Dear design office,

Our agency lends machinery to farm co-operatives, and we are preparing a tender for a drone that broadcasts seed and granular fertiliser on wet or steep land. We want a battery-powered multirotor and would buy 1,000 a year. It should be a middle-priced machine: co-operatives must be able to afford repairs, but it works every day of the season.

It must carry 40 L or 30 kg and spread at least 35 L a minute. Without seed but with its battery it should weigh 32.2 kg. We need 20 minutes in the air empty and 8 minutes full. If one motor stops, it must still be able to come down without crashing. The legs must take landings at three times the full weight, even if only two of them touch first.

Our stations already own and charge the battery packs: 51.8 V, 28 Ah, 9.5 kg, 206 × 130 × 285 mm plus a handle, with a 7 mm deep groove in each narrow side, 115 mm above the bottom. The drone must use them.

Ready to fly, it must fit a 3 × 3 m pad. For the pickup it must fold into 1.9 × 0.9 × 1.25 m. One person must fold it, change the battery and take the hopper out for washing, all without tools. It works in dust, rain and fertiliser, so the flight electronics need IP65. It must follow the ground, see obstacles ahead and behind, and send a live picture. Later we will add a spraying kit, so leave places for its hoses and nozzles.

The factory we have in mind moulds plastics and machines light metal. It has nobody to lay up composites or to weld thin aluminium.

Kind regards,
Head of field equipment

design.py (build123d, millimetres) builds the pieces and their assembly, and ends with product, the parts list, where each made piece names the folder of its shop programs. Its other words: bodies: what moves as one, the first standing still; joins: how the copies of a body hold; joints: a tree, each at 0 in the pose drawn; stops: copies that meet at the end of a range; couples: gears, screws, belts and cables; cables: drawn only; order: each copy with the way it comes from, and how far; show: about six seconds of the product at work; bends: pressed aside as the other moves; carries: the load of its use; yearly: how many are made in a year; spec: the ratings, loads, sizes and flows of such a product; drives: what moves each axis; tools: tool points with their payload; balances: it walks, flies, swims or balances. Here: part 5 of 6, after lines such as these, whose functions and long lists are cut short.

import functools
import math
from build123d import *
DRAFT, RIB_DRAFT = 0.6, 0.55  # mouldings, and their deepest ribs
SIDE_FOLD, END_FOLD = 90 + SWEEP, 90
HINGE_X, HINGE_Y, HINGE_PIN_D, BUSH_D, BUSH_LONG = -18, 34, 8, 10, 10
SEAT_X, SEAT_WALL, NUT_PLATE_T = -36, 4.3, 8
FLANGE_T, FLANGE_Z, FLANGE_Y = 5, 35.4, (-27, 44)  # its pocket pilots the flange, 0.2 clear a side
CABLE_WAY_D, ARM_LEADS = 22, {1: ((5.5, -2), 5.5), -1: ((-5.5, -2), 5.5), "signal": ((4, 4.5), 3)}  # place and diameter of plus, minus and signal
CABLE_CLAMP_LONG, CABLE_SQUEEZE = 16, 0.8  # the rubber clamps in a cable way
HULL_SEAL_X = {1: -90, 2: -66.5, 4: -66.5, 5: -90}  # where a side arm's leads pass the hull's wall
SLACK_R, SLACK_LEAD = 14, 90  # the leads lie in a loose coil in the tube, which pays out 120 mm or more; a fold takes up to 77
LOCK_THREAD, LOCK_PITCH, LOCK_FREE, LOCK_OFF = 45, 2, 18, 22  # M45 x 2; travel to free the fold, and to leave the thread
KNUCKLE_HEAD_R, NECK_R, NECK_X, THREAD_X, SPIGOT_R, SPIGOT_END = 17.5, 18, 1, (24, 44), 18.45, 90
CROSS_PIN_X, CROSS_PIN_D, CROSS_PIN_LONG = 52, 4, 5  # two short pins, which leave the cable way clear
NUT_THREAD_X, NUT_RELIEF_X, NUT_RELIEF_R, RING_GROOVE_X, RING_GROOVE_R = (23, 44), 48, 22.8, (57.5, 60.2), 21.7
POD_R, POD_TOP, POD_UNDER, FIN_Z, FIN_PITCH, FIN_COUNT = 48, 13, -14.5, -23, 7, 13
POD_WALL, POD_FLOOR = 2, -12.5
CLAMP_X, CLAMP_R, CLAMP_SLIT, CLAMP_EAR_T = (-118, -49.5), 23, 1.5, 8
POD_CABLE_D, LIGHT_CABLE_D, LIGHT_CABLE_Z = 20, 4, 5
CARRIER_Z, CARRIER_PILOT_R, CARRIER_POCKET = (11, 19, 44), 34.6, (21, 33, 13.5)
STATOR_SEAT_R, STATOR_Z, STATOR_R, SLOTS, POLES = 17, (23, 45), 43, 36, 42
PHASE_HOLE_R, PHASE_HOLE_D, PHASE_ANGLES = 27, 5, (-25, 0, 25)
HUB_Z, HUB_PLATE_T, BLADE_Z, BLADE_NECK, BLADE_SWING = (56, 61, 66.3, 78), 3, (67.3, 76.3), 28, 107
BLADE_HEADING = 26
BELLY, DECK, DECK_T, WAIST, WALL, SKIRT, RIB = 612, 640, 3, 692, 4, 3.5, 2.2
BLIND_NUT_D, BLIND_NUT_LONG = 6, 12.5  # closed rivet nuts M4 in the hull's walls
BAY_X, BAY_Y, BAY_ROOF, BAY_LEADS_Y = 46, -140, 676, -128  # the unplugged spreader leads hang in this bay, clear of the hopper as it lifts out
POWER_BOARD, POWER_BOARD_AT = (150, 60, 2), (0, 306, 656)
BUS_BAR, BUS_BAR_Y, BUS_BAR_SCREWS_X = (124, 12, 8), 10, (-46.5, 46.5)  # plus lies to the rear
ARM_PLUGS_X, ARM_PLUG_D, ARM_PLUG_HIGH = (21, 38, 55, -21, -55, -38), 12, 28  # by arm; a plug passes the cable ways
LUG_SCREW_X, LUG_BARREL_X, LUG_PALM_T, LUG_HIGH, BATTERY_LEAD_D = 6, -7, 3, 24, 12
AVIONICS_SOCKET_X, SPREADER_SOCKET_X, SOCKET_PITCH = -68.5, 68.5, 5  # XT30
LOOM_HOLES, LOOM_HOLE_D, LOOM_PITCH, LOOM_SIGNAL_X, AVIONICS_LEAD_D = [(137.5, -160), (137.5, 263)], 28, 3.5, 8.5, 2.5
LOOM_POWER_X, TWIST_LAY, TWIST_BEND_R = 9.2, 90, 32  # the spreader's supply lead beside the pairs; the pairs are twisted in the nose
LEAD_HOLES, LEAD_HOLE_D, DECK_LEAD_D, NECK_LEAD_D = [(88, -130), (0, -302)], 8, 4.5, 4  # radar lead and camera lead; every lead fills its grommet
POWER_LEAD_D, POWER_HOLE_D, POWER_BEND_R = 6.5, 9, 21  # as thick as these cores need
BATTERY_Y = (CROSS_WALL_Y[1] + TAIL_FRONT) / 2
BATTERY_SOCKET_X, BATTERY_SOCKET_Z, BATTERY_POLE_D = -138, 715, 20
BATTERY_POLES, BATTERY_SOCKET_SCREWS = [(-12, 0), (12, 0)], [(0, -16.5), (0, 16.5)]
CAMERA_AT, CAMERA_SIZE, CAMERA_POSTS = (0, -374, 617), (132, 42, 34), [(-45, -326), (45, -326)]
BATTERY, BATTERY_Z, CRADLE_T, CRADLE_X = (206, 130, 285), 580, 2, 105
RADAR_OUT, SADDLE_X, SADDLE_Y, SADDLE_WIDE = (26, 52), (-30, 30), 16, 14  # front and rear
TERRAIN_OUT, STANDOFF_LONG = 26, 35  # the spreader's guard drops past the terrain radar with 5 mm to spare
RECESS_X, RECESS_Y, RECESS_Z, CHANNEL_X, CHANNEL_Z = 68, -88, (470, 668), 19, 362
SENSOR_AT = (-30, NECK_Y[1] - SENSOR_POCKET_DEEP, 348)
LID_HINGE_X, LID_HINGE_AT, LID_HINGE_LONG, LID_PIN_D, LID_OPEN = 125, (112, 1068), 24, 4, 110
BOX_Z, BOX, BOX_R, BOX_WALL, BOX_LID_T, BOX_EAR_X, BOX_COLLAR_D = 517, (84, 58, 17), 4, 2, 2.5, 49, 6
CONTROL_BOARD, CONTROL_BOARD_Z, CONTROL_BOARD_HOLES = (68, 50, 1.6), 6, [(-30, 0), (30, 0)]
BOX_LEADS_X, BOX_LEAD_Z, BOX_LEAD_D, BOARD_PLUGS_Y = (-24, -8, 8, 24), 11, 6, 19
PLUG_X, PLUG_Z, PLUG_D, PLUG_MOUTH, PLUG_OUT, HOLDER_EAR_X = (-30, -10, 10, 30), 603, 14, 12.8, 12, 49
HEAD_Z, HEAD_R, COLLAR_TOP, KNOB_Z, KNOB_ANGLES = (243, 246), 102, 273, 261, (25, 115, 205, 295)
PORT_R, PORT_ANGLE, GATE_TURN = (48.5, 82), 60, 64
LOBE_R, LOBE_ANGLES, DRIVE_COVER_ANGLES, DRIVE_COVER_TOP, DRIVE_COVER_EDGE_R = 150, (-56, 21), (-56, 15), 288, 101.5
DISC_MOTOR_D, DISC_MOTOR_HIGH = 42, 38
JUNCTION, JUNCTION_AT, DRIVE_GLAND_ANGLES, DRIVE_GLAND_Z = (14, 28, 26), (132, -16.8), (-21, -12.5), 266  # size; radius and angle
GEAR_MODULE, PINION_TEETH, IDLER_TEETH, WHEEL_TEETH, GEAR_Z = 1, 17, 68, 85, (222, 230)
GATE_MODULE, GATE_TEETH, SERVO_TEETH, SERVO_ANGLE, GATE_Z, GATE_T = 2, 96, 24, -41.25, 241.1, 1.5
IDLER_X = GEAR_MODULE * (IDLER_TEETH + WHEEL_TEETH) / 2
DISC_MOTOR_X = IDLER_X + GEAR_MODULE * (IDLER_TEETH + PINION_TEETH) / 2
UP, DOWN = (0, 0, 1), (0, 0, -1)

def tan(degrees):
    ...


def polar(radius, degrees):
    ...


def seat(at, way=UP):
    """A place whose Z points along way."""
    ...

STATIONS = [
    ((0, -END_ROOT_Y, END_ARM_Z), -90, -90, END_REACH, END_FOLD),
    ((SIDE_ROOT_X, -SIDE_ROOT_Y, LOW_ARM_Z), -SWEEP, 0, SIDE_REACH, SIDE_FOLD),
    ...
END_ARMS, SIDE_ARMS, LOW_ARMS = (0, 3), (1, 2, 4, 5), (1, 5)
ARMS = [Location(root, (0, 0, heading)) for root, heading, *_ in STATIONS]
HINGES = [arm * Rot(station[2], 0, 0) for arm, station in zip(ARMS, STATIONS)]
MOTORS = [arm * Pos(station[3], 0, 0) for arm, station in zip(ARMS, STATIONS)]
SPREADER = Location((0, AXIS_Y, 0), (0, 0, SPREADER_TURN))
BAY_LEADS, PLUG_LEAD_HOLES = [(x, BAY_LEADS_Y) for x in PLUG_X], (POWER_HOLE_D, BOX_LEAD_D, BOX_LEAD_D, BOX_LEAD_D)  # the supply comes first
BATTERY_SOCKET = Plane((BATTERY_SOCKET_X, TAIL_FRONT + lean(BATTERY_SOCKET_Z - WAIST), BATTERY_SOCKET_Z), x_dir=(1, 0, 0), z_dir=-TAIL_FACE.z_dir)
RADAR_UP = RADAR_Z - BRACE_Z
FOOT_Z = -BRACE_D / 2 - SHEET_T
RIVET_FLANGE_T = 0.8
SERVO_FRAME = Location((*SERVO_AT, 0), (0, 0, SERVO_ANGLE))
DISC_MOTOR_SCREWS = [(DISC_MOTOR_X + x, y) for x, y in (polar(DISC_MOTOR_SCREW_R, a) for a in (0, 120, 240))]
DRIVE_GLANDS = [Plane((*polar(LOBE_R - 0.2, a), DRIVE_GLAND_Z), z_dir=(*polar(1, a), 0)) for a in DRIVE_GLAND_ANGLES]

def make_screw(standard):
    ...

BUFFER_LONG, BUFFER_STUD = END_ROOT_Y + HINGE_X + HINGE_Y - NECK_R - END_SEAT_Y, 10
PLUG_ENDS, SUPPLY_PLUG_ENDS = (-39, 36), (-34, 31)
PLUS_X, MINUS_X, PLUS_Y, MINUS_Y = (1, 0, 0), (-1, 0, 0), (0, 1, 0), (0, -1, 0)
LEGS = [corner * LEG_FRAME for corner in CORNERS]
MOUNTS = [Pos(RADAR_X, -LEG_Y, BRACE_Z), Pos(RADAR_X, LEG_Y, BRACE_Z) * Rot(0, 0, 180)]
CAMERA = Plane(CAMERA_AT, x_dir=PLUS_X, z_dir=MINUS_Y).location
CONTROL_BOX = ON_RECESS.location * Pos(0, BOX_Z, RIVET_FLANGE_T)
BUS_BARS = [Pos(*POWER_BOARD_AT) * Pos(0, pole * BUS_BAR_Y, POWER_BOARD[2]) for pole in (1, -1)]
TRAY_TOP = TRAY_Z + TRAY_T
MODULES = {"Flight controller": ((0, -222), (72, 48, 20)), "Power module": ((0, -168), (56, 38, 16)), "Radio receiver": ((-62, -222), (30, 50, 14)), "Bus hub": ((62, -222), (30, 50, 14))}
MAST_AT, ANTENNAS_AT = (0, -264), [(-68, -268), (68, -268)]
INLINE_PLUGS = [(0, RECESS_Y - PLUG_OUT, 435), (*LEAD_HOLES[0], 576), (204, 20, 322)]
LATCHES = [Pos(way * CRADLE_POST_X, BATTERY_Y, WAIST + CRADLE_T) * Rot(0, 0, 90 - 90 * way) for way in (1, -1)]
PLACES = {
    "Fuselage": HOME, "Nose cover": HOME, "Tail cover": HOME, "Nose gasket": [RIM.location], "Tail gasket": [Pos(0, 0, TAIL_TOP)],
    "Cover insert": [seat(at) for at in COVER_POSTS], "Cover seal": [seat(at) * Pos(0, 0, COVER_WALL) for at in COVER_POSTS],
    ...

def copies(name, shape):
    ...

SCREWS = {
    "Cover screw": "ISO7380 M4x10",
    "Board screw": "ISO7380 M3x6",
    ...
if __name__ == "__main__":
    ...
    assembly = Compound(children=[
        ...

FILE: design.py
        *copies("Pinion screw", make_screw(SCREWS["Pinion screw"])),  # Pinion screw
        *copies("Stirrer screw", make_screw(SCREWS["Stirrer screw"])),  # Stirrer screw
        *copies("Head screw", make_screw(SCREWS["Head screw"])),  # Head screw
        *copies("Guard screw", make_screw(SCREWS["Guard screw"])),  # Guard screw
        *copies("Drive cover screw", make_screw(SCREWS["Drive cover screw"])),  # Drive cover screw
    ])


# ---- The product ----

def made(folder, material, finish, **more):
    return {"folder": folder, "material": material, "finish": finish, **more}


def bought(name, finish=None, material=None, grams=None, **more):
    return {"bought": name, **({"finish": finish, "material": material, "grams": grams} if finish else {}), **more}


def thread(d, pitch, start, end, male=False):
    return {"male": male, "d": d, "pitch": pitch, "from": list(start), "to": list(end)}


LIFT_MOTOR = "frameless brushless outrunner motor 8622, 100 rpm/V, 52 V, 36 slots 42 poles, 120 A peak"
DISC_MOTOR = "sealed brushless motor 42 x 38, for 14S packs, 150 W, 0.3 N m at 4800 rpm, 0.6 N m peak, with current-limiting driver and Hall sensors; four wires: plus, minus, speed in, pulses out"
SERVO = "waterproof low-profile servo 12 V, 2.5 N m, 270 degrees"
CAMERA_UNIT = "camera with two LED lamps 12 V 6 W"
CAMERA_THREADS = [thread(3, 0.5, (way * CAMERA_SIZE[0] / 2, 0, -CAMERA_SIZE[2] / 2 - 4), (way * (CAMERA_SIZE[0] / 2 - 9), 0, -CAMERA_SIZE[2] / 2 - 4)) for way in (-1, 1)]
BLIND_NUT = bought("closed-end rivet nut M4 with small head", "stainless steel", "stainless steel 304", 1.6, threads=[thread(4, 0.7, (0, 0, -0.05), (0, 0, 1 - BLIND_NUT_LONG))])

PIECES = {
    "Fuselage": made("fuselage", "PA6-GF30", "#343537 plastic"),
    "Nose cover": made("nose_cover", "ASA", "#f0914a plastic"),
    "Tail cover": made("tail_cover", "ASA", "#f0914a plastic"),
    "Nose gasket": made("nose_gasket", "foam", "black rubber"),
    "Tail gasket": made("tail_gasket", "foam", "black rubber"),
    "Tray": made("tray", "aluminium 5052-H32", "#232426 anodised"),
    "Power board": made("power_board", "FR4", "green"),
    "Bus bar": made("bus_bar", "copper", "tin"),
    "Camera bracket": made("camera_bracket", "aluminium 5052-H32", "#232426 anodised"),
    "Cradle": made("cradle", "aluminium 5052-H32", "#232426 anodised"),
    "Battery latch": made("battery_latch", "aluminium 5052-H32", "#232426 anodised"),
    "High clip": made("high_clip", "PA6", "#2b2c2e plastic"),
    "Low clip": made("low_clip", "PA6", "#2b2c2e plastic"),
    "Clip liner": made("clip_liner", "rubber EPDM", "#4a4b4d rubber"),
    "Arm socket": made("arm_socket", "aluminium A380", "black paint"),
    "Nut plate": made("nut_plate", "aluminium 6061-T6", "#232426 anodised"),
    "Knuckle": made("knuckle", "aluminium 6061-T6", "#232426 anodised", threads=[thread(LOCK_THREAD, LOCK_PITCH, (THREAD_X[0], 0, 0), (THREAD_X[1], 0, 0), True)]),
    "Hinge pin": made("hinge_pin", "stainless steel 304", "stainless steel"),
    "Lock nut": made("lock_nut", "PA6-GF30", "#38393b plastic", threads=[thread(LOCK_THREAD, LOCK_PITCH, (NUT_THREAD_X[0], 0, 0), (NUT_THREAD_X[1], 0, 0))]),
    "Hose ring": made("hose_ring", "PA6", "#2b2c2e plastic"),
    "Motor pod": made("motor_pod", "aluminium A380", "black paint"),
    "Clamp cap": made("clamp_cap", "aluminium A380", "black paint"),
    "Stator carrier": made("stator_carrier", "aluminium 6061-T6", "#232426 anodised"),
    "Bearing spacer": made("bearing_spacer", "aluminium 6061-T6", "aluminium"),
    "Bell": made("bell", "aluminium 6061-T6", "#232426 anodised"),
    "Motor shaft": made("motor_shaft", "stainless steel 303", "stainless steel"),
    "Propeller hub": made("propeller_hub", "aluminium 6061-T6", "#232426 anodised"),
    "Hub plate": made("hub_plate", "aluminium 6061-T6", "#232426 anodised"),
    "Leg socket": made("leg_socket", "PA6-GF30", "#2b2c2e plastic"),
    "Leg": made("leg", "aluminium 6061-T6", "#232426 anodised"),
    "Skid tee": made("skid_tee", "PA6-GF30", "#2b2c2e plastic"),
    "Brace tee": made("brace_tee", "PA6-GF30", "#2b2c2e plastic"),
    "Brace tee back": made("brace_tee_back", "PA6-GF30", "#2b2c2e plastic"),
    "Brace": made("brace", "aluminium 6061-T6", "#232426 anodised"),
    "Skid": made("skid", "aluminium 6061-T6", "#232426 anodised"),
    "Skid sleeve": made("skid_sleeve", "foam", "black foam"),
    "Skid plug": made("skid_plug", "TPE", "#2b2c2e plastic"),
    "Radar bracket": made("radar_bracket", "aluminium 5052-H32", "#232426 anodised"),
    "Rear radar bracket": made("rear_radar_bracket", "aluminium 5052-H32", "#232426 anodised"),
    "Saddle": made("saddle", "PA6-GF30", "#2b2c2e plastic"),
    "Hopper": made("hopper", "HDPE", "#f2f2f2 plastic"),
    "Lid": made("lid", "PP", "#48494b plastic"),
    "Lid latch": made("lid_latch", "stainless spring steel 301", "stainless steel", flexible=True),
    "Lid seal": made("lid_seal", "foam", "black foam"),
    "Lid hinge": made("lid_hinge", "aluminium 6063-T6", "#232426 anodised"),
    "Control box": made("control_box", "ASA", "#2b2c2e plastic"),
    "Control lid": made("control_lid", "ASA", "#2b2c2e plastic"),
    "Control gasket": made("control_gasket", "foam", "black rubber"),
    "Control board": made("control_board", "FR4", "green"),
    "Plug holder": made("plug_holder", "PA6", "#2b2c2e plastic"),
    "Spreader head": made("spreader_head", "PA6-GF30", "#2b2c2e plastic"),
    "Gate deck": made("gate_deck", "PA6-GF30", "#2b2c2e plastic"),
    "Spreader body": made("spreader_body", "PA6-GF30", "#2b2c2e plastic"),
    "Drive cover": made("drive_cover", "ASA", "#2b2c2e plastic"),
    "Guard": made("guard", "PP", "#2b2c2e plastic"),
    "Disc shaft": made("disc_shaft", "stainless steel 303", "stainless steel"),
    "Disc wheel": made("disc_wheel", "acetal (POM)", "white plastic"),
    "Disc": made("disc", "PA6", "#2b2c2e plastic"),
    "Stirrer": made("stirrer", "stainless steel 304", "stainless steel"),
    "Gate": made("gate", "aluminium 5052-H32", "#77787a anodised"),
    "Idler": made("idler", "PA6", "#d8d2b8 plastic"),
    "Motor pinion": made("motor_pinion", "stainless steel 303", "stainless steel"),
    "Servo pinion": made("servo_pinion", "acetal (POM)", "white plastic"),
    "Cover insert": bought("INSERT M4x6"),
    "Camera insert": bought("INSERT M4x6"),
    "Cradle insert": bought("INSERT M4x6"),
    "Board insert": bought("INSERT M3x5"),
    "Leg insert": bought("INSERT M5x10"),
    "Knob insert": bought("INSERT M5x10"),
    "Socket flange nut": BLIND_NUT,
    "Clip nut": BLIND_NUT,
    "Buffer nut": BLIND_NUT,
    "Fold buffer": bought("conical polyurethane buffer 20 x 34, 95 Shore A, with M4 stud", "black rubber", "TPU", 11, threads=[thread(4, 0.7, (0, 0, 0), (0, 0, -BUFFER_STUD), True)]),
    "Pivot nut": bought("ISO7040 M6"),
    "Gear clamp nut": bought("ISO10511 M4"),
    "Leg nut": bought("ISO10511 M4"),
    "Skid nut": bought("ISO10511 M4"),
    "Radar nut": bought("ISO10511 M4"),
    "Hose nut": bought("ISO10511 M3"),
    "Sensor nut": bought("ISO4035 M12x1"),
    "Latch washer": bought("DIN137 M6"),
    "Latch spacer": bought("ISO7089 M6"),
    "Latch detent": bought("self-adhesive domed rubber bumper 8 x 2.2", "black rubber", "rubber NBR", 0.1),
    "Latch screw": bought("low-head shoulder screw 6 x 5.3, M4", "stainless steel", "stainless steel 304", 4, threads=[thread(4, 0.7, (0, 0, 0), (0, 0, -7), True)]),
    "Cover seal": bought("bonded sealing washer M4", "stainless steel", "stainless steel 304", 0.2),
    "Drain valve": bought("duckbill drain valve for an 8 mm hole", "black rubber", "rubber EPDM", 0.4),
    "Lid hinge washer": bought("ISO7089 M4"),
    "Stirrer washer": bought("ISO7089 M4"),
    "Flight controller": bought("flight controller 5 V 3 W, triple IMU, 8 PWM outputs, 2 CAN ports, 1 level-switch input with pull-up", "black anodised", "aluminium", 90),
    "Power module": bought("power module 18 to 100 V in, 12 V 6 A and 5 V 3 A out, fused, reports its input voltage over CAN", "black anodised", "aluminium", 60),
    "Radio receiver": bought("2.4 GHz control and video receiver 12 V 4 W", "dark grey plastic", "ABS", 40),
    "Bus hub": bought("CAN hub 12 V, 6 ports", "black plastic", "ABS", 35),
    "Satellite receiver": bought("GNSS receiver with compass 5 V 0.5 W, on its 190 mm mast", "white plastic", "ABS", 62),
    "Antenna": bought("2.4 GHz antenna with adhesive foot", "black plastic", "ABS", 8),
    "Left loom grommet": bought("blind grommet 28 x 3, pierced and slit for six leads, left", "black rubber", "rubber EPDM", 3),
    "Right loom grommet": bought("blind grommet 28 x 3, pierced and slit for six leads, right", "black rubber", "rubber EPDM", 3),
    "Deck grommet": bought("grommet 4.5 x 8 x 3", "black rubber", "rubber EPDM", 0.3),
    "Wall grommet": bought("grommet 4 x 6 x 3", "black rubber", "rubber EPDM", 0.2),
    "Supply grommet": bought("grommet 6.5 x 9 x 3", "black rubber", "rubber EPDM", 0.4),
    "Phase grommet": bought("grommet 3.6 x 5 x 2.5", "black rubber", "rubber EPDM", 0.1),
    "Junction": bought("potted 8-way junction connector 100 V 10 A", "black plastic", "PA6", 13),
    "Lead grommet": bought("grommet 4 x 6 x 2", "black rubber", "rubber EPDM", 0.2),
    "Power grommet": bought("grommet 6.5 x 9 x 2", "black rubber", "rubber EPDM", 0.3),
    "Camera": bought(CAMERA_UNIT, "#3c3d3f plastic", "ABS", 90, threads=CAMERA_THREADS),
    "Camera lens": bought(CAMERA_UNIT, "#b078b8 plastic", "glass", 3),
    "Lamp": bought(CAMERA_UNIT, "#e8e4b0 plastic", "PC", 2),
    "Battery": bought("hard-cased lithium-polymer battery pack 14S 51.8 V 28 Ah with protection board and thermistor", "#1c1d1f plastic", "ABS", 9500),
    "Battery pad": bought("self-adhesive foam pad 20 x 30 x 6 with a slippery polyethylene facing", "black foam", "foam", 1),
    "Battery socket": bought("anti-spark panel socket 2-pole 100 V 350 A, 750 A for 30 s, 12 mm contacts, with flange gasket", "black plastic", "PA6", 55),
    "Battery plug": bought("latching anti-spark plug 2-pole 100 V 350 A, 750 A for 30 s, 12 mm contacts", "black plastic", "PA6", 65),
    "Battery lug": bought("right-angle crimp lug 35 mm2, M6", "tin", "copper", 18),
    "Arm plug": bought("keyed latching single-pole plug on its M5 contact pin, 100 V 120 A", "black plastic", "brass C360", 9, threads=[thread(5, 0.8, (0, 0, 0), (0, 0, 1 - BUS_BAR[2]), True)]),
    "Hinge bush": bought("flanged plain bush 8 x 10 x 10", "#c8b878 plastic", "acetal (POM)", 0.6),
    "Lead sleeve": bought("nylon press-in cable sleeve for a 25 mm hole, 21 x 14, with rounded lips", "black plastic", "PA6", 2),
    "Pin clip": bought("DIN6799 7"),
    "Cross pin": bought("slotted spring pin ISO 8752 4 x 5", "stainless steel", "stainless spring steel 301", 0.3),
    "Pod rivet": bought("blind rivet 4 x 10", "stainless steel", "stainless steel 304", 1),
    "Drag ring": bought("ORING 40x2"),
    "Journal seal": bought("ORING 32x1"),
    "Side tube": bought("woven carbon fibre tube 40 x 37, 569.5 long, drilled in a jig for two pins and a rivet", "#3a3b3d plastic", "carbon fibre", 160),
    "End tube": bought("woven carbon fibre tube 40 x 37, 381.5 long, drilled in a jig for two pins and a rivet", "#3a3b3d plastic", "carbon fibre", 108),
    "Speed controller": bought("potted field-oriented speed controller 14S with 100 V transistors, 80 A, 120 A peak, with plug-in leads", "black plastic", "aluminium", 85),
    "Navigation light": bought("LED navigation light 12 V 1 W", "#55575a plastic", "PC", 20),
    "Stator": bought(LIFT_MOTOR, "steel", "electrical steel", 320),
    "Windings": bought(LIFT_MOTOR, "copper", "copper", 170),
    "Magnet ring": bought(LIFT_MOTOR, "#2e2f31 paint", "steel", 240),
    "Motor bearing outer": bought("BEARING 6001"),
    "Motor bearing inner": bought("BEARING 6001"),
    "Shaft washer": bought("wide washer 5.3 x 15 x 1.2", "stainless steel", "stainless steel 304", 1.5),
    "Blade washer": bought("PTFE thrust washer 8.2 x 28 x 1", "white plastic", "PTFE", 1.2),
    "Blade spring": bought("DIN137 M8"),
    "Blade bush": bought("plain bronze bush 8 x 14 x 9", "bronze", "phosphor bronze", 8),
    "Pivot washer": bought("ISO7089 M6"),
    "Pivot bolt": bought("shoulder screw ISO 7379 8 x 20, M6, class 12.9, zinc flake coated", "zinc steel", "alloy steel 42CrMo4", 15, threads=[thread(6, 1, (0, 0, 0), (0, 0, -11), True)]),
    "Anticlockwise blade": bought("folding propeller blade 900 mm, anticlockwise", "#3a3b3d plastic", "PA6-GF30", 110),
    "Clockwise blade": bought("folding propeller blade 900 mm, clockwise", "#3a3b3d plastic", "PA6-GF30", 110),
    "Radar": bought("24 GHz radar module 12 V 2 W, CAN", "#3c3d3f plastic", "PC", 110),
    "Standoff": bought("hexagon spacer M4 x 35, tapped through", "black anodised", "aluminium", 3, threads=[thread(4, 0.7, (0, 0, 0), (0, 0, STANDOFF_LONG))]),
    "Lid pin": bought("slotted spring pin ISO 8752 4 x 32", "stainless steel", "stainless spring steel 301", 1.9),
    "Drive pin": bought("slotted spring pin ISO 8752 3 x 18", "stainless steel", "stainless spring steel 301", 0.6),
    "Idler axle": bought("precision shoulder screw 6 x 6, M5", "stainless steel", "stainless steel 304", 5, threads=[thread(5, 0.8, (0, 0, 0), (0, 0, -9.5), True)]),
    "Idler washer": bought("ISO7089 M5"),
    "Idler bearing outer": bought("BEARING 626"),
    "Idler bearing inner": bought("BEARING 626"),
    "Pinion set screw": bought("ISO4026 M4x5"),
    "Idler insert": bought("INSERT M5x10"),
    "Cable clamp": bought("split three-way cable clamp and seal 22 x 16", "black rubber", "rubber EPDM", 6),
    "Rivet nut": bought("rivet nut M4", "stainless steel", "stainless steel 304", 1.5, threads=[thread(4, 0.7, (0, 0, RIVET_FLANGE_T), (0, 0, RIVET_FLANGE_T - 10))]),
    "Supply plug": bought("sealed power plug and socket 2-pole 100 V 15 A, keyed so that it mates with no signal plug", "black plastic", "PA6", 12),
    "Spreader plug": bought("sealed signal plug and socket 4-pole 30 V 2 A, A-coded", "black plastic", "PA6", 12),
    "Inline plug": bought("sealed inline plug and socket 8-pole 100 V 10 A", "black plastic", "PA6", 12),
    "Empty sensor": bought("capacitive level sensor M12, 12 V, with plug-in lead", "black plastic", "PBT", 15, threads=[thread(12, 1, (0, 0, 0), (0, 0, -14), True)]),
    "Disc motor": bought(DISC_MOTOR, "black paint", "steel", 230, threads=[thread(3, 0.5, (x - DISC_MOTOR_X, y, 0), (x - DISC_MOTOR_X, y, 7)) for x, y in DISC_MOTOR_SCREWS]),
    "Disc motor shaft": bought(DISC_MOTOR, "steel", "steel", 7),
    "Servo": bought(SERVO, "black plastic", "PA6", 55),
    "Servo output": bought(SERVO, "steel", "steel", 2, threads=[thread(3, 0.5, (0, 0, GATE_Z + 0.5), (0, 0, GATE_Z + 9))]),
    "Disc bearing outer": bought("BEARING 6000"),
    "Disc bearing inner": bought("BEARING 6000"),
    "Lip seal": bought("shaft lip seal 10 x 19 x 5", "black rubber", "rubber NBR", 2),
    "Star knob": bought("star knob M5 x 16", "black plastic", "PA6", 8, threads=[thread(5, 0.8, (0, 0, 16), (0, 0, 0), True)]),
    **{name: bought(size) for name, size in SCREWS.items()},
}

ARM_NAMES = ["nose", "front left", "rear left", "tail", "rear right", "front right"]
ARMS_WITH = {"Side tube": SIDE_ARMS, "End tube": END_ARMS, "Hose ring": LOW_ARMS, "Hose screw": LOW_ARMS, "Hose nut": LOW_ARMS,
             "Anticlockwise blade": (0, 2, 4), "Clockwise blade": (1, 3, 5)}
TUBES, BLADES, LOOM_GROMMETS = ("Side tube", "End tube"), ("Anticlockwise blade", "Clockwise blade"), ("Left loom grommet", "Right loom grommet")
STOWED_IN = {1: "Clip liner-1", 5: "Clip liner-2", 2: "Clip liner-3", 4: "Clip liner-4"}


def every(*names):
    return [f"{name}-{n + 1}" for name in names for n in range(len(PLACES[name]))]


def of_arm(k, *names):
    """The copies of these pieces on arm k."""
    share = lambda items, arms: items[arms.index(k) * len(items) // len(arms):][:len(items) // len(arms)] if k in arms else []
    return [copy for name in names for copy in share(every(name), ARMS_WITH.get(name, range(6)))]


def place_of(copy):
    name, number = copy.rsplit("-", 1)
    return PLACES[name][int(number) - 1]


def point(frame, *at):
    return [round(v, 3) for v in (frame * Pos(*at)).position]


def heading(frame, way=UP):
    return [round(v, 5) for v in (frame * Pos(*way)).position - frame.position]


def hinge(name, on, moves, frame, **more):
    return {"name": name, "type": "hinge", "on": on, "moves": moves, "at": point(frame, 0, 0, 0), "axis": heading(frame), **more}


def pairs(first, second, how):
    """Joins each copy of the first list to its like in the second, or to the only one there."""
    return [[copy, second[n * len(second) // len(first)], how] for n, copy in enumerate(first)]


# ---- Bodies and joints ----

BODIES = {
    "frame": ["Fuselage-1"],
    "lid": every("Lid", "Lid seal", "Lid latch", "Lid latch screw"),
    "disc": every("Disc shaft", "Disc wheel", "Disc", "Drive pin", "Stirrer", "Stirrer washer", "Stirrer screw", "Disc bearing inner"),
    "idler": every("Idler", "Idler bearing outer"), "disc motor": every("Disc motor shaft", "Motor pinion", "Pinion set screw"),
    "gate": every("Gate"), "servo": every("Servo output", "Servo pinion", "Pinion screw"),
    "left latch": ["Battery latch-1"], "right latch": ["Battery latch-2"],
}
JOINTS = [
    hinge("lid", "frame", "lid", seat((0, *LID_HINGE_AT), MINUS_X), range=[0, LID_OPEN], holds_by=["Lid latch-1", "Hopper-1"]),
    hinge("disc", "frame", "disc", SPREADER * Pos(0, 0, GEAR_Z[0])),
    hinge("idler", "frame", "idler", SPREADER * Pos(IDLER_X, 0, GEAR_Z[0])),
    hinge("disc motor", "frame", "disc motor", SPREADER * Pos(DISC_MOTOR_X, 0, HEAD_Z[1])),
    hinge("gate", "frame", "gate", SPREADER * Pos(0, 0, GATE_Z), range=[-GATE_TURN, 0]),
    hinge("servo", "frame", "servo", SPREADER * SERVO_FRAME * Pos(0, 0, HEAD_Z[1])),
    *[hinge(f"{side} latch", "frame", f"{side} latch", LATCHES[n], holds_by=[f"Latch washer-{n + 1}", f"Battery latch-{n + 1}"]) for n, side in enumerate(("left", "right"))],
]
STOPS = [{"joint": "lid", "at": 0, "between": ["Lid seal-1", "Hopper-1"]}, {"joint": "lid", "at": LID_OPEN, "between": ["Lid-1", "Lid hinge-1"]}]
UNSCREWED = 360 * LOCK_FREE / LOCK_PITCH


def blades_folded(k):
    """The hub across the arm, and both blades along it: outward on a side arm, inward on the nose and tail."""
    name, way = ARM_NAMES[k], -1 if k in END_ARMS else 1
    return {f"{name} rotor": (270 - BLADE_HEADING + STATIONS[k][1]) % 360 - 180, f"{name} blade 1": -88 * way, f"{name} blade 2": 88 * way}


def ready_to_fold(k):
    """The rear arms fold first, then the front arms pass under them."""
    first = {f"{ARM_NAMES[k]} lock": UNSCREWED, **blades_folded(k)}
    if k in LOW_ARMS:
        rear = 2 if k == 1 else 4
        return {**ready_to_fold(rear), f"{ARM_NAMES[rear]} fold": SIDE_FOLD, **first}
    return {**first, **(blades_folded(1 if k == 2 else 5) if k in SIDE_ARMS else {}), **(blades_folded(0) if k in SIDE_ARMS else {})}


for k, name in enumerate(ARM_NAMES):
    arm, nut, rotor = f"{name} arm", f"{name} nut", f"{name} rotor"
    knuckle, socket, lock_nut, hub, tube_copy = of_arm(k, "Knuckle", "Arm socket", "Lock nut", "Propeller hub", *TUBES)
    BODIES[arm] = of_arm(k, "Knuckle", "Hinge bush", "Lead sleeve", *TUBES, "Cross pin", "Hose ring", "Hose screw", "Hose nut", "Motor pod", "Pod rivet", "Clamp cap", "Clamp screw", "Speed controller",
                         "Navigation light", "Stator carrier", "Phase grommet", "Pod screw", "Stator", "Windings", "Motor bearing outer")
    BODIES[nut] = of_arm(k, "Lock nut", "Drag ring")
    BODIES[rotor] = of_arm(k, "Bell", "Magnet ring", "Motor shaft", "Motor bearing inner", "Bearing spacer", "Shaft washer", "Shaft screw", "Propeller hub", "Hub plate", "Hub screw",
                           "Pivot bolt", "Pivot washer", "Pivot nut", "Blade washer", "Blade spring")
    JOINTS += [
        hinge(f"{name} fold", "frame", arm, HINGES[k] * Pos(HINGE_X, HINGE_Y), range=[0, STATIONS[k][4]], after=ready_to_fold(k), holds_by=[lock_nut, socket]),
        {"name": f"{name} lock", "type": "screw", "on": arm, "moves": nut, "at": point(ARMS[k], THREAD_X[0], 0, 0), "axis": heading(ARMS[k], PLUS_X), "pitch": LOCK_PITCH,
         "range": [0, 360 * LOCK_OFF / LOCK_PITCH], "comes_out": True},
        hinge(rotor, arm, rotor, MOTORS[k] * Pos(0, 0, STATOR_Z[0])),
    ]
    STOPS += [{"joint": f"{name} fold", "at": 0, "between": [knuckle, socket]}, {"joint": f"{name} lock", "at": 0, "between": [lock_nut, socket]},
              {"joint": f"{name} fold", "at": STATIONS[k][4], "between": [tube_copy, STOWED_IN[k]] if k in SIDE_ARMS else [knuckle, f"Fold buffer-{END_ARMS.index(k) + 1}"]}]
    for n, blade in enumerate(of_arm(k, *BLADES)):
        swing = f"{name} blade {n + 1}"
        BODIES[swing] = [blade, of_arm(k, "Blade bush")[n]]
        JOINTS.append(hinge(swing, rotor, swing, place_of(blade) * Pos(0, 0, BLADE_Z[0]), range=[-BLADE_SWING, BLADE_SWING], holds_by=[of_arm(k, "Blade washer")[n + 2], blade]))
        STOPS += [{"joint": swing, "at": way * BLADE_SWING, "between": [blade, hub]} for way in (-1, 1)]

DRIVE_GROMMETS = [every(name)[-1] for name in ("Power grommet", "Lead grommet")]
BOX_GROMMETS = [copy for copy in every("Power grommet", "Lead grommet") if copy not in DRIVE_GROMMETS]

# Screws are stainless, but for the blades' 12.9 pivot bolts. Those without a locknut that enter metal go in with medium thread locker, and the nut plates in the nose's and the tail's
# walls are bedded in sealant; neither is listed as a join
JOINS = [
    *pairs(every("Cover insert", "Board insert", "Cradle insert", "Camera insert", "Leg insert", *LOOM_GROMMETS, "Deck grommet", "Wall grommet", "Supply grommet", "Drain valve", "Cable clamp"), ["Fuselage-1"], "press"),
    *pairs(every("Clip nut", "Socket flange nut", "Buffer nut"), ["Fuselage-1"], "crimp"), *pairs(every("Nut plate"), every("Cable clamp")[:6], "press"),
    *pairs(every(*MODULES, "Satellite receiver", "Antenna"), ["Tray-1"], "glue"), *pairs(every("Battery pad"), ["Fuselage-1"], "glue"), *pairs(every("Latch detent"), ["Cradle-1"], "glue"),  # by their adhesive pads
    ["Battery plug-1", "Battery socket-1", "press"],  # plugged in by hand and held by its own latch
    ["Battery-1", "Cradle-1", "rests"], ["Hopper-1", "Fuselage-1", "rests"],
    *pairs(every("Clip liner"), every("Low clip", "High clip"), "glue"), *pairs(every("Phase grommet"), every("Stator carrier"), "press"),
    *pairs(every("Pin clip"), every("Hinge pin"), "snap"), *pairs(every("Hinge bush"), every("Knuckle"), "press"), *pairs(every("Cross pin"), every("Knuckle"), "press"),
    *pairs(every("Lead sleeve"), every("Knuckle"), "press"), *pairs(every("Pod rivet"), every("Motor pod"), "crimp"),
    *[join for k in range(6) for join in pairs(of_arm(k, "Blade bush"), of_arm(k, *BLADES), "press")],
    *[[*of_arm(k, *TUBES, other), how] for k in range(6) for other, how in (("Knuckle", "glue"), ("Clamp cap", "clamp"), ("Hose ring", "clamp")) if of_arm(k, other)],
    *pairs(every("Speed controller"), every("Motor pod"), "glue"), *pairs(every("Navigation light"), every("Motor pod"), "glue"),
    *pairs(every("Stator"), every("Stator carrier"), "glue"), *pairs(every("Magnet ring"), every("Bell"), "glue"), *pairs(every("Motor shaft"), every("Bell"), "press"),
    *pairs(every("Motor bearing outer"), every("Stator carrier"), "press"),
    *pairs(every("Motor bearing inner"), every("Motor shaft"), "press"),  # a light push fit; the shaft screw clamps the rings
    *pairs(every("Leg"), every("Leg socket"), "clamp"), *[[f"{half}-{n}", f"Brace-{brace}", "clamp"] for half in ("Brace tee", "Brace tee back") for n, brace in ((1, 1), (2, 2), (3, 2), (4, 1))],
    *pairs(every("Skid sleeve"), every("Skid"), "press"), *pairs(every("Skid plug"), every("Skid"), "press"), *pairs(every("Saddle"), every("Brace"), "clamp"),
    *pairs(every("Radar bracket", "Rear radar bracket"), every("Brace"), "clamp"),
    ["Nose gasket-1", "Nose cover-1", "glue"], ["Lid seal-1", "Lid-1", "press"], *pairs(every("Lid pin"), every("Lid hinge"), "press"), *pairs(every("Rivet nut"), ["Hopper-1"], "crimp"),
    *pairs(BOX_GROMMETS, ["Control box-1"], "press"), *pairs(DRIVE_GROMMETS, ["Drive cover-1"], "press"), *pairs(every("Supply plug", "Spreader plug"), ["Plug holder-1"], "snap"),
    *pairs([*every("Knob insert", "Lip seal"), "Disc bearing outer-2"], ["Spreader head-1"], "press"), *pairs(["Disc bearing outer-1", "Idler insert-1"], ["Spreader body-1"], "press"),
    *pairs(every("Disc bearing inner"), ["Disc shaft-1"], "press"),  # a light push fit; each ring lies against the shaft's collar
    *pairs(every("Drive pin"), ["Disc shaft-1"], "press"), ["Junction-1", "Spreader head-1", "glue"], ["Idler bearing outer-1", "Idler-1", "press"],
]


# ---- Order of assembly ----

def put(what, way=None, travel=30):
    what = [what] if isinstance(what, str) else list(what)
    return {"put": what, "from": list(way), "travel": travel} if way else {"put": what}


def along_axis(what, travel=30, way=UP):
    """Steps for copies that come in along an axis of their own, as screws, nuts and inserts do; those that come the same way share a step."""
    steps = {}
    for copy in what:
        steps.setdefault(tuple(heading(place_of(copy), way)), []).append(copy)
    return [put(group, source, travel) for source, group in steps.items()]


def built(name, way, travel, *steps):
    return [{"group": name, "steps": list(steps)}, put(f"@{name}", way, travel)]


def arm_steps(k):
    name, out, mine = ARM_NAMES[k], heading(ARMS[k], PLUS_X), functools.partial(of_arm, k)
    bearings = list(zip(mine("Motor bearing outer"), mine("Motor bearing inner")))
    rotor = built(f"{name} bell", UP, 50, put(mine("Bell")), put(mine("Motor shaft"), UP, 50), put(mine("Magnet ring"), DOWN))
    motor = built(f"{name} motor", UP, 30, put(mine("Stator carrier")), put(mine("Phase grommet"), UP), put(bearings[0], DOWN), put(mine("Bearing spacer"), UP), put(bearings[1], UP),
                  put(mine("Stator", "Windings"), UP), *rotor, put(mine("Shaft washer"), DOWN), put(mine("Shaft screw"), DOWN))
    pod = built(f"{name} pod", out, 80, put(mine("Motor pod")), put(mine("Speed controller"), UP, 40), put(mine("Navigation light"), out), *motor, put(mine("Pod screw"), DOWN, 50))
    nut = built(f"{name} lock nut", out, STATIONS[k][3], put(mine("Lock nut")), put(mine("Drag ring"), out))
    hose = [put(mine("Hose ring"), out, 320), *along_axis(mine("Hose screw", "Hose nut"))] if k in LOW_ARMS else []
    arm = built(f"{name} arm", out, 70, put(mine("Knuckle")), *along_axis(mine("Hinge bush")), *along_axis(mine("Lead sleeve"), 30, MINUS_X), put(mine(*TUBES), out, 60),
                *along_axis(mine("Cross pin")), *nut, *hose, *pod, put(mine("Pod rivet"), DOWN), put(mine("Clamp cap"), UP), put(mine("Clamp screw"), UP))
    return [*arm, *along_axis(mine("Hinge pin"), 80), *along_axis(mine("Pin clip"), 40, MINUS_X)]


def propeller_steps(k):
    """Built on the bench, where a key reaches the pivot bolts from below."""
    name, mine = ARM_NAMES[k], functools.partial(of_arm, k)
    bushed = [step for n, (blade, bush) in enumerate(zip(mine(*BLADES), mine("Blade bush"))) for step in built(f"{name} blade {n + 1}", UP, 30, put(blade), put(bush, UP))]
    return built(f"{name} propeller", UP, 30, put(mine("Propeller hub")), put(mine("Pivot bolt"), DOWN, 40), put(mine("Blade washer")[:2], UP), *bushed, put(mine("Blade washer")[2:], UP),
                 *[put(mine(piece_name), UP) for piece_name in ("Blade spring", "Hub plate", "Pivot washer", "Pivot nut")])


def root_steps(k):
    """A nut plate is held behind its wall while the cable clamp is pushed through both."""
    from_cell = heading(ARMS[k] * Rot(0, DRAFT if k in END_ARMS else -DRAFT, 0), UP if k in END_ARMS else DOWN)
    return [put(f"Nut plate-{k + 1}", from_cell, 130), *along_axis([f"Cable clamp-{k + 1}"], 70)]


def trestle_steps(name, brace, corners):
    """Two legs with their brace and sockets."""
    mine = lambda piece_name: [f"{piece_name}-{n}" for n in corners]
    clamps = lambda piece_name: [f"{piece_name}-{first + 2 * n - m}" for first in (0, 8) for n in corners for m in (1, 0)]
    return built(name, DOWN, 30, put(f"Brace-{brace}"), *along_axis(mine("Brace tee"), 30, MINUS_Y), *along_axis(mine("Leg"), 30, PLUS_Y), *along_axis(mine("Brace tee back"), 30, PLUS_Y),
                 *[put(f"Leg socket-{n}", heading(LEGS[n - 1]), 90) for n in corners], put(mine("Leg bolt"), MINUS_Y, 45), put(mine("Leg nut"), PLUS_Y),
                 put(clamps("Gear clamp bolt"), MINUS_Y), put(clamps("Gear clamp nut"), PLUS_Y))


def radar_steps(name, bracket, n):
    mine = lambda piece_name: every(piece_name)[4 * n:4 * n + 4]
    standoffs = [put(every("Standoff"), DOWN), put(every("Standoff screw")[:4], UP, 100)] if n else []
    return built(name, DOWN, 110, put(every(bracket)), *standoffs, *along_axis([f"Radar-{n + 1}"]), *along_axis(mine("Radar bolt")), *along_axis(mine("Radar nut"), 60))


DISC_BEARINGS = list(zip(every("Disc bearing outer"), every("Disc bearing inner")))
ACROSS_DISC = heading(SPREADER, MINUS_X)
ORDER = [
    put("Fuselage-1"), *along_axis(every("Cover insert", "Board insert", "Cradle insert", "Camera insert", "Leg insert")), *along_axis(every("Clip nut", "Socket flange nut", "Buffer nut")),

    *along_axis(every(*LOOM_GROMMETS, "Deck grommet", "Wall grommet", "Supply grommet", "Drain valve"), 20), *along_axis(every("Fold buffer")),
    *trestle_steps("front legs", 1, (1, 4)), *trestle_steps("rear legs", 2, (2, 3)), put(every("Leg screw"), DOWN),
    *along_axis(every("Skid tee"), 60, DOWN), put(every("Skid"), MINUS_Y, 600), *along_axis([*every("Leg bolt")[4:], *every("Skid bolt")], 50), *along_axis([*every("Leg nut")[4:], *every("Skid nut")]),
    *along_axis(every("Skid sleeve"), 220), *along_axis(every("Skid plug")),
    *radar_steps("front radar", "Radar bracket", 0), *radar_steps("rear radars", "Rear radar bracket", 1), put(every("Saddle"), UP, 100), put(every("Saddle screw"), DOWN, 60),
    put("Radar-3", DOWN), put(every("Standoff screw")[4:], DOWN),
    *along_axis(every("Cable clamp")[6:], 22, DOWN), *[step for k in range(6) for step in root_steps(k)],
    *along_axis(every("Arm socket"), 70, PLUS_X), *along_axis(every("Socket screw"), 70),
    *along_axis(every("High clip", "Low clip"), 30, PLUS_X), *along_axis(every("Clip bolt")), *along_axis(every("Clip liner"), 60, PLUS_X),
    *[step for k in range(6) for step in arm_steps(k)],
    *built("distribution", UP, 160, put("Power board-1"), put(every("Bus bar"), UP), put(every("Bus bar screw"), DOWN), put(every("Arm plug"), UP)),
    put("Tray-1", UP, 160), put(every("Board screw"), UP), put(every(*MODULES, "Satellite receiver", "Antenna"), UP, 160),
    *along_axis(["Battery socket-1"]), *along_axis(every("Socket flange screw")), put(every("Battery lug"), UP), put(every("Lug screw"), UP),
    *built("camera", DOWN, 70, put("Camera bracket-1"), put(every("Camera", "Camera lens", "Lamp"), MINUS_Y, 50), *along_axis(every("Camera screw"))),
    put(every("Bracket screw"), DOWN, 60),
    *built("nose cover", UP, 180, put("Nose cover-1"), put("Nose gasket-1", DOWN)), put("Tail gasket-1", UP), put("Tail cover-1", UP, 60), put(every("Cover seal"), UP, 110), put(every("Cover screw"), UP, 110),
    *along_axis(every("Battery pad"), 15), put("Cradle-1", UP, 130), put(every("Cradle screw", "Latch detent", "Latch spacer"), UP),
    *built("hopper", UP, 600, put("Hopper-1"), put(every("Rivet nut"), MINUS_Y),
           *built("plugs", MINUS_Y, 30, put("Plug holder-1"), put(every("Supply plug", "Spreader plug"), MINUS_Y)),
           *built("control box", MINUS_Y, 30, put("Control box-1"), *along_axis(BOX_GROMMETS, 10), put("Control board-1", MINUS_Y), put(every("Control board screw"), MINUS_Y),
                  put("Control gasket-1", MINUS_Y), put("Control lid-1", MINUS_Y), put(every("Control lid screw"), MINUS_Y)),
           put(every("Box screw"), MINUS_Y), put(every("Lid hinge"), PLUS_Y), put(every("Lid hinge washer"), MINUS_Y), put(every("Lid hinge screw"), MINUS_Y),
           put("Empty sensor-1", PLUS_Y), {"put": ["Sensor nut-1"], "path": [[0, -60, 0], [0, 0, -120]]},
           *built("lid", UP, 60, put("Lid-1"), put("Lid seal-1", DOWN)), *along_axis(every("Lid pin"), 40),
           {"put": ["Lid latch-1"], "path": [[0, 0, -7.5], [0, -40, 0]]}, put(every("Lid latch screw"), DOWN)),
    *built("spreader", DOWN, 50, put("Spreader head-1"), *along_axis(every("Knob insert")), put("Lip seal-1", DOWN),
           *built("shaft", DOWN, 50, put("Disc shaft-1"), put(DISC_BEARINGS[1], UP, 40)),
           put(every("Disc motor", "Disc motor shaft"), UP), put(every("Disc motor screw"), DOWN), put("Motor pinion-1", DOWN), *along_axis(every("Pinion set screw"), 10),
           put(every("Servo", "Servo output"), UP), put(every("Servo screw"), UP), put("Junction-1", UP),
           put("Gate-1", DOWN, 140), put("Servo pinion-1", DOWN), put("Pinion screw-1", DOWN), *built("gate deck", DOWN, 140, put("Gate deck-1"), put("Journal seal-1", UP)),
           put("Disc wheel-1", DOWN, 140), put("Drive pin-1", ACROSS_DISC),
           *built("gear case", DOWN, 140, put("Spreader body-1"), put(DISC_BEARINGS[0], UP, 40), put("Idler insert-1", UP), put("Idler washer-1", UP),
                  *built("idler", UP, 30, put("Idler-1"), put(every("Idler bearing outer", "Idler bearing inner"), DOWN)), put("Idler axle-1", UP)), put(every("Head screw"), UP),
           *built("drive cover", UP, 50, put("Drive cover-1"), *along_axis(DRIVE_GROMMETS, 10)), put(every("Drive cover screw"), UP, 60),
           put("Stirrer-1", UP), put("Stirrer washer-1", UP), put("Stirrer screw-1", UP), put("Guard-1", DOWN, 90), put(every("Guard screw"), DOWN),
           put("Disc-1", DOWN, 50), put("Drive pin-2", ACROSS_DISC)),
    *along_axis(every("Star knob"), 20),
    put("Inline plug-1", MINUS_Y), put(every("Inline plug")[1:], DOWN, 20),
    *[step for k in range(6) for step in propeller_steps(k)], put(every("Hub screw"), UP, 40),
    put("Battery-1", UP, 540), *along_axis(every("Battery latch"), 20, PLUS_X), put(every("Latch washer"), UP), put(every("Latch screw"), UP), *along_axis(["Battery plug-1"], 20),
]



def cable(d, colour, *stations):
    """Stations are points of the frame, or (body, point); the cable runs smoothly through them."""
    route = [(s[0], Vector(*s[1])) if isinstance(s[0], str) else ("frame", Vector(*s)) for s in stations]
    legs = [(b[1] - a[1]) for a, b in zip(route, route[1:])]
    ways = [legs[0], *[a / a.length ** 2 + b / b.length ** 2 for a, b in zip(legs, legs[1:])], legs[-1]]
    return {"d": d, "finish": f"{colour} rubber", "through": [[body, [round(v, 2) for v in at], [round(v, 3) for v in way.normalized()]] for (body, at), way in zip(route, ways)]}


def socket_on(module, side, y):
    """A lead's end in a module's socket, and its way straight up from it."""
    (x0, y0), (wide, _, high) = MODULES[module]
    return [(x0 + side * (wide / 2 - 7), y0 + y, TRAY_TOP + high + up) for up in (-0.5, 3)]


def link(d, start, end, rise=14):
    """An arch between two upright ends."""
    a, b = Vector(*start[-1]), Vector(*end[-1])
    top = max(a.Z, b.Z) + rise
    return cable(d, "black", *start, *[((a + (b - a) * f).X, (a + (b - a) * f).Y, top) for f in (0.3, 0.7)], *end[::-1])


def board_socket(x, y):
    """A lead's end in a small socket of the power board, and its way up from it."""
    return [(POWER_BOARD_AT[0] + x, POWER_BOARD_AT[1] + y, POWER_BOARD_AT[2] + POWER_BOARD[2] + up) for up in (0, 18)]


def on_bar(x, pole, high):
    """A lead's end in a plug or lug on a bus bar, and its way up from it."""
    return [point(BUS_BARS[pole < 0], x, 0, BUS_BAR[2] + high + up) for up in (0, 2)]


def bend(at, way, toward, degrees=90, radius=POWER_BEND_R):
    """Points along an arc that leaves a place along way and curves toward one side."""
    at, way, toward = Vector(at), Vector(way).normalized(), Vector(toward).normalized()
    return [tuple(at + way * y + toward * (radius - x)) for x, y in (polar(radius, degrees * share) for share in (0, 0.06, 0.5, 0.94, 1))]


def s_bend(top, bottom):
    """Two arcs between two upright ends."""
    aside, drop = Vector(bottom[0] - top[0], bottom[1] - top[1]), top[2] - bottom[2]
    arc = 2 * math.degrees(math.atan2(aside.length, drop)), (aside.length ** 2 + drop ** 2) / 4 / aside.length
    return [*bend(top, DOWN, aside, *arc), *bend(bottom, UP, -aside, *arc)[-2::-1]]


def round_corners(points, radius):
    """A path of lines and arcs in space."""
    edges, at = [], points[0]
    for before, corner, after in zip(points, points[1:], points[2:]):
        way_in, way_out = (corner - before).normalized(), (after - corner).normalized()
        back = radius * tan(way_in.get_angle(way_out) / 2)
        edges += [Edge.make_line(at, corner - way_in * back), Edge.make_tangent_arc(corner - way_in * back, way_in, corner + way_out * back)]
        at = corner + way_out * back
    return Wire([*edges, Edge.make_line(at, points[-1])])


def twisted(pole, first, corners, last):
    """One wire of a twisted pair that runs round some corners; first and last give the places of its plus and its minus wire."""
    (start, side), (end, last_side) = (((Vector(plus) + Vector(minus)) / 2, (Vector(plus) - Vector(minus)) / 2) for plus, minus in (first, last))
    line, planes, laid = round_corners([start, *map(Vector, corners), end], TWIST_BEND_R), [], ARM_LEADS[pole][1] / 2 + 0.25
    steps = round(8 * line.length / TWIST_LAY)
    for n in range(1, steps + 1):
        way = line.tangent_at(n / steps)
        side = side - way * side.dot(way)
        planes.append(Plane(line.position_at(n / steps), x_dir=side, z_dir=way))
    rest = math.degrees(math.atan2(last_side.dot(planes[-1].y_dir), last_side.dot(planes[-1].x_dir)))
    twist = rest + 360 * round(steps / 8 - rest / 360)
    eased = lambda n: (1 - math.cos(math.pi * n / steps)) / 4 + n / steps / 2
    return [tuple(plane.from_local_coords(polar(pole * max(laid, last_side.length - 0.6 * (steps - n)), twist * eased(n)))) for n, plane in enumerate(planes[:-1], 1)]


def under_rail(side, across, up):
    """From the tail's grommet forward to the nose's."""
    def down(x, y, way):
        arc = bend((side * (x + across), y + way * up, DECK - DECK_T / 2), DOWN, (0, way, 0), radius=20 - up)
        return [(*arc[0][:2], DECK + 6), *arc, (arc[-1][0], arc[-1][1] + way * 10, arc[-1][2])]

    return [*down(*LOOM_HOLES[1], -1), *down(*LOOM_HOLES[0], 1)[::-1]]


def down_arm(k, lead):
    """From inside the fuselage, through clamp, socket, knuckle and tube to the speed controller. Past the clamp the three leads share a braided sleeve."""
    arm, inner, (y, z) = f"{ARM_NAMES[k]} arm", HULL_SEAL_X.get(k, SEAT_X) - CABLE_CLAMP_LONG, ARM_LEADS[lead][0]
    start, end, roll = SPIGOT_END + 10, STATIONS[k][3] + CLAMP_X[0], STATIONS[k][2]
    twist, first = 360 * round((end - start) / SLACK_LEAD) - roll, math.degrees(math.atan2(z, y))
    slack = [point(HINGES[k], start + (end - start) * a / twist, *polar(SLACK_R, first + a)) for a in range(90, twist, 90)]
    in_arm = [*[point(HINGES[k], x, y, z) for x in (HINGE_X + 2, CROSS_PIN_X + 10)], *slack, point(MOTORS[k], -90, y, z), point(MOTORS[k], -36, y, z), point(MOTORS[k], -22, y, POD_FLOOR + 8)]
    return [*[point(HINGES[k], x, y, z) for x in (inner - 4, inner, SEAT_X - 4, SEAT_X + FLANGE_T)], *[(arm, at) for at in in_arm]]


def arm_supply(k, pole):
    """One wire of an arm's pair, from its plug on the bus bar."""
    side, start = 1 if k < 3 else -1, on_bar(ARM_PLUGS_X[k], pole, ARM_PLUG_HIGH)
    x, y, z = start[1]
    if k == 3:
        way = [(x + 4 + 3 * pole, y + 16 - 4 * pole, z + 16)]
    elif k in (2, 4):
        way = [(x + side * 14, y - 6, z + 32), (side * 112, 271 + 5 * pole, 740)]
    else:
        # Under the left rail the two pairs lie crosswise, plus opposite plus, so that their fields cancel; in the nose each is twisted, for the compass's sake
        up = LOOM_PITCH if k == 0 else -LOOM_PITCH
        way = [(x + side * 22, y - 6, z + (28 if k == 0 else 20)), (side * (118 + up * pole), 274 + 4 * pole, 696 if k == 0 else 686), *under_rail(side, up * pole, up)]
        rise, before_seat = (side * LOOM_HOLES[0][0], LOOM_HOLES[0][1] + up, 702 if k == 0 else 688), point(HINGES[k], -100 if k == 0 else -168, 0, ARM_LEADS[pole][0][1])
        corners = [rise, (104, -282, 698), before_seat] if k == 0 else [rise, before_seat]
        way += twisted(pole, [under_rail(side, up * wire, up)[-1] for wire in (1, -1)], corners, [down_arm(k, wire)[0] for wire in (1, -1)])
    return cable(ARM_LEADS[pole][1], "red" if pole > 0 else "black", *start, *way, *down_arm(k, pole))


def arm_signal(k):
    side = 1 if k < 3 else -1
    start = socket_on("Flight controller", side, {0: -18, 1: -12, 5: -12, 2: -6, 4: -6, 3: 0}[k])
    x, y, _ = start[1]
    if k == 0:
        way = [(x + 1, y - 16, 709), (14, -306, 718), (-3, -338, 714)]
    elif k in LOW_ARMS:
        way = [(x + side * 18, y, 703), (side * 86, -238, 692), (side * 104, -250, 670)]
    else:
        way = [(x + side * 18, y + 6, 706), (side * 114, -192, 694), *under_rail(side, LOOM_SIGNAL_X * (1 if k == 3 else -1), 0)[::-1]]
        way += [(-130, 290, 682), (-60, 336, 706), (-14, 342, 709)] if k == 3 else [(side * 118, 258, 690), (side * 122, 262, 730)]
    return cable(ARM_LEADS["signal"][1], "grey", *start, *way, *down_arm(k, "signal"))


def motor_leads(k):
    on_pod = lambda *at: (f"{ARM_NAMES[k]} arm", point(MOTORS[k], *at))
    phases = [cable(3.5, "black", *[on_pod(*polar(r, a), z) for r, z in ((25, POD_FLOOR + 8), (PHASE_HOLE_R, CARRIER_Z[0] + 1), (30.5, STATOR_Z[0] - 2.2))]) for a in PHASE_ANGLES]
    return [*phases, cable(2, "grey", on_pod(28, 3, -6), on_pod(36, 1, 1), on_pod(43, 0, LIGHT_CABLE_Z), on_pod(POD_R - 0.1, 0, LIGHT_CABLE_Z))]


def battery_leads(pole):
    """From the pack's top to the plug, tied side by side, and from the socket to the lug; plus lies outside in each bend."""
    across, colour, top, r = BATTERY_POLES[pole < 0][0], "red" if pole > 0 else "black", BATTERY_Z + BATTERY[2], 3.2 * BATTERY_LEAD_D
    (x, y, z), (_, inner_y, _), lug = point(BATTERY_SOCKET.location, across, 0, 42), point(BATTERY_SOCKET.location, across, 0, -18), on_bar(LUG_BARREL_X, pole, LUG_HIGH)
    tied, lug_y = -pole * BATTERY_LEAD_D / 2, lug[0][1]
    middle = r + BATTERY_LEAD_D / 2
    over = [(BATTERY_SOCKET_X + middle + dx, BATTERY_Y - 26, top + 8 + dz) for dx, dz in (polar(middle - tied, a) for a in range(0, 181, 45))]
    into_plug = [(BATTERY_SOCKET_X + tied + (across - tied) * spread, y + dy, z + r + dz) for spread, (dy, dz) in zip((0.3, 0.8, 1), (polar(r, a) for a in (180, 225, 270)))]
    reach = lug_y - inner_y
    inside = [(x + reach + dx, inner_y + dy, z + rise) for (dx, dy), rise in zip((polar(reach, a) for a in (180, 170, 135, 90)), (0, 0, 3, 13))]
    down = [(LUG_BARREL_X - r + dx, lug_y, lug[0][2] + dz) for dx, dz in (polar(r, a) for a in (90, 45, 10, 0))]
    return [cable(BATTERY_LEAD_D, colour, (*over[0][:2], top), *over, *into_plug), cable(BATTERY_LEAD_D, colour, *inside, *down)]


def on_board(x, way, d):
    """A lead's way in through the top (1) or the bottom (-1) of the control box, to where its cores are soldered."""
    return [point(CONTROL_BOX, x, way * y, z) for y, z in ((BOX[1] / 2 - 3.5, BOX_LEAD_Z), (BOARD_PLUGS_Y, CONTROL_BOARD_Z + 1 + d / 2))]


def spreader_leads(n, *from_source):
    """From the nose, down through the bay to a plug on the hopper's neck, and on into the control box."""
    x, plug_y, d, (low, high) = PLUG_X[n], RECESS_Y - PLUG_OUT, NECK_LEAD_D if n else POWER_LEAD_D, PLUG_ENDS if n else SUPPLY_PLUG_ENDS
    return [cable(d, "black", *from_source, (x, BAY_LEADS_Y, BAY_ROOF + DECK_T + 6), *s_bend((x, BAY_LEADS_Y, BAY_ROOF - 1.5), (x, plug_y, PLUG_Z + high))),
            cable(d, "black", *s_bend((x, plug_y, PLUG_Z + low), point(CONTROL_BOX, BOX_LEADS_X[n], BOX[1] / 2 + 1.5, BOX_LEAD_Z)), *on_board(BOX_LEADS_X[n], 1, d))]


def spreader_supply():
    """From the power board, under the left rail and over the avionics to the supply plug."""
    start, under = board_socket(SPREADER_SOCKET_X, 0), under_rail(1, LOOM_POWER_X, 0)
    to_loom, over = Vector(*under[0][:2]) - Vector(*start[0][:2]), TRAY_TOP + 28
    arch = [*bend(start[1], UP, to_loom), *bend((*under[0][:2], start[1][2]), UP, -to_loom)[::-1]]
    return spreader_leads(0, start[0], *arch, *under, *bend((*under[-1][:2], over), UP, MINUS_X), *bend((*BAY_LEADS[0], over), UP, (4, -1, 0))[::-1])


def drive_lead():
    """From the inline plug out of the neck's groove, round the neck and into the drive cover."""
    (start, below), gland = at_plug(0, -1), Plane(SPREADER * DRIVE_GLANDS[0].location)
    out = bend(Vector(below) + Vector(0, 0, 4), DOWN, (1, -1, 0))
    loop = bend(gland.offset(4).origin, gland.z_dir, gland.z_dir.cross(Vector(UP)) + Vector(0, 0, 0.6), 130, 26)
    return cable(POWER_LEAD_D, "black", start, *out, *bend(out[-1], (1, -1, 0), (1, 1, 0), 45)[1:], (110, -118, 367), (160, -50, 362), (150, 40, 340), *loop[::-1], into_junction(0))


def spreader_signal(n, module, side, y):
    start = socket_on(module, side, y)
    return spreader_leads(n, *start, ((2 * start[1][0] + PLUG_X[n]) / 3, start[1][1] + 16, 708), (PLUG_X[n], BAY_LEADS_Y - 14, 704))


def at_plug(n, half):
    """A lead's end in the upper (1) or lower (-1) half of an inline plug, which hangs between its two leads."""
    x, y, z = INLINE_PLUGS[n]
    return [(x, y, z + up) for up in ((44, 35) if half > 0 else (-38, -46))]


at_gland = lambda n, out, up=0: point(Pos(0, 0, up) * SPREADER * DRIVE_GLANDS[n].location, 0, 0, out)
into_junction = lambda n: at_gland(n, JUNCTION_AT[0] + JUNCTION[0] / 2 + 0.5 - LOBE_R)
from_junction = lambda out, y, up: point(place_of("Junction-1"), -JUNCTION[0] / 2 - out, y, DRIVE_GLAND_Z - HEAD_Z[1] + up)
radar_back = lambda n: [point(MOUNTS[n], 0, y, RADAR_UP + 6) for y in (10, 6 - RADAR_OUT[n], -RADAR_OUT[n])]
RADAR_HOLE, CAMERA_HOLE = LEAD_HOLES
CABLES = [
    *battery_leads(1), *battery_leads(-1),
    *[lead for k in range(6) for lead in (arm_supply(k, 1), arm_supply(k, -1), arm_signal(k), *motor_leads(k))],
    *[cable(AVIONICS_LEAD_D, colour, *board_socket(AVIONICS_SOCKET_X, pole * SOCKET_PITCH / 2), (-86, 298 + 4 * pole, 690), (-124, 272 + 3 * pole, 672), *under_rail(-1, pole * LOOM_PITCH, LOOM_PITCH),
            (-116, -166, 680 + 2 * pole), (-48, -170 + 5 * pole, 700), *socket_on("Power module", -1, 5 * pole - 6)[::-1]) for pole, colour in ((1, "red"), (-1, "black"))],
    link(3, socket_on("Power module", 1, -12), socket_on("Flight controller", 1, 18)), link(3, socket_on("Power module", 1, -5), socket_on("Bus hub", -1, 18)),
    link(3, socket_on("Flight controller", 1, 4), socket_on("Bus hub", -1, -4)), link(3, socket_on("Flight controller", -1, 6), socket_on("Radio receiver", 1, 10)),
    link(3, socket_on("Power module", -1, -13), socket_on("Radio receiver", 1, 19)),
    link(3, socket_on("Flight controller", -1, -18), [(MAST_AT[0] - 6, MAST_AT[1] - 10, TRAY_TOP + up) for up in (3.8, 8)]),
    *[link(2, socket_on("Radio receiver", way, -19), [(x - way * 5.5, y, TRAY_TOP + up) for up in (4.5, 10)], 28) for way, (x, y) in zip((-1, 1), ANTENNAS_AT)],
    cable(DECK_LEAD_D, "black", point(CAMERA, 0, 0, -CAMERA_SIZE[2]), (0, -318, 618), *[(*CAMERA_HOLE, DECK + z) for z in (-6, -4, 1, 4)], (-8, -304, 674), (-36, -286, 694), (-50, -252, 698), *socket_on("Radio receiver", 1, -10)[::-1]),
    *spreader_supply(), *spreader_signal(1, "Flight controller", -1, 12), *spreader_signal(2, "Flight controller", -1, 18), *spreader_signal(3, "Flight controller", 1, 11),
    cable(POWER_LEAD_D, "black", *on_board(0, -1, POWER_LEAD_D)[::-1], *at_plug(0, 1)), drive_lead(),
    # The disc motor's plus, minus, speed command and Hall pulses; the servo's plus, minus and command
    *[cable(d, colour, from_junction(0, 3, up), from_junction(7.5, 6.5, up), point(SPREADER * Pos(DISC_MOTOR_X), *polar(DISC_MOTOR_D / 2, 250), DRIVE_GLAND_Z + up))
      for d, colour, up in ((1.6, "red", 3), (1.6, "black", 1), (1.2, "white", -1), (1.2, "yellow", -3))],
    *[cable(1.4, colour, from_junction(0, -7, up), from_junction(8, -10, up), point(SPREADER * SERVO_FRAME, -6, 30, DRIVE_GLAND_Z + up)) for colour, up in (("red", 2), ("black", 0), ("white", -2))],
    cable(NECK_LEAD_D, "black", *[(SENSOR_AT[0], SENSOR_AT[1] + out, SENSOR_AT[2]) for out in (16, 24)], (-8, 168, 310), at_gland(1, 30, 7), at_gland(1, 6), at_gland(1, -4), into_junction(1)),
    cable(DECK_LEAD_D, "black", *socket_on("Bus hub", 1, 8), (76, -192, 700), (86, -148, 690), (*RADAR_HOLE, DECK + 10), (*RADAR_HOLE, DECK + 2), *at_plug(1, 1)),
    cable(DECK_LEAD_D, "black", *at_plug(1, -1), (100, -129, 486), (132, -125, 444), (175, -90, 404), (200, -16, 382), *at_plug(2, 1)),
    cable(3.5, "black", *at_plug(2, -1), (202, 0, 254), (190, -80, 240), *radar_back(0)),
    cable(3.5, "black", *at_plug(2, -1), (202, 40, 252), (186, 104, 240), *radar_back(1)),
    cable(3.5, "black", *at_plug(2, -1), (204, 44, 240), (192, 110, 196), point(MOUNTS[1], 0, 14 - TERRAIN_OUT, FOOT_Z - 14), point(MOUNTS[1], 0, -TERRAIN_OUT, FOOT_Z - STANDOFF_LONG)),
]

FREED = {joint: value for k, name in enumerate(ARM_NAMES) for joint, value in {f"{name} lock": UNSCREWED, **blades_folded(k)}.items()}
FOLDED = [{f"{name} fold": STATIONS[k][4] for k, name in enumerate(ARM_NAMES) if (k in LOW_ARMS) == last} for last in (False, True)]
ROTOR_SPIN = lambda turns: {f"{name} rotor": 360 * turns * (-1) ** k for k, name in enumerate(ARM_NAMES)}
product = {
    "name": "Six-rotor seeding drone", "yearly": 1000, "pieces": PIECES, "bodies": BODIES, "joins": JOINS, "joints": JOINTS, "stops": STOPS,
    "couples": [{"follows": "idler", "drive": "disc", "ratio": -WHEEL_TEETH / IDLER_TEETH, "between": ["Idler-1", "Disc wheel-1"]},
                {"follows": "disc motor", "drive": "idler", "ratio": -IDLER_TEETH / PINION_TEETH, "between": ["Motor pinion-1", "Idler-1"]},
                {"follows": "servo", "drive": "gate", "ratio": -GATE_TEETH / SERVO_TEETH, "between": ["Servo pinion-1", "Gate-1"]}],
    "bends": [["Lid latch-1", "Hopper-1"], *[[liner, *of_arm(k, *TUBES)] for k, liner in STOWED_IN.items()], *[list(pair) for pair in zip(every("Latch detent"), every("Battery latch"))]],
    "drives": [*[{"joint": f"{name} rotor", "by": of_arm(k, "Stator", "Magnet ring"), "rated": 4.5, "peak": 11, "speed": 25200} for k, name in enumerate(ARM_NAMES)],
               {"joint": "disc", "by": ["Disc motor-1", "Disc motor shaft-1"], "rated": 1.35, "peak": 2.7, "speed": 4800},
               {"joint": "gate", "by": ["Servo-1", "Servo output-1"], "rated": 3, "peak": 9, "speed": 90}],
    "tools": [{"on": "Hopper-1", "at": [0, -35, 780], "payload_kg": 30}], "balances": True,
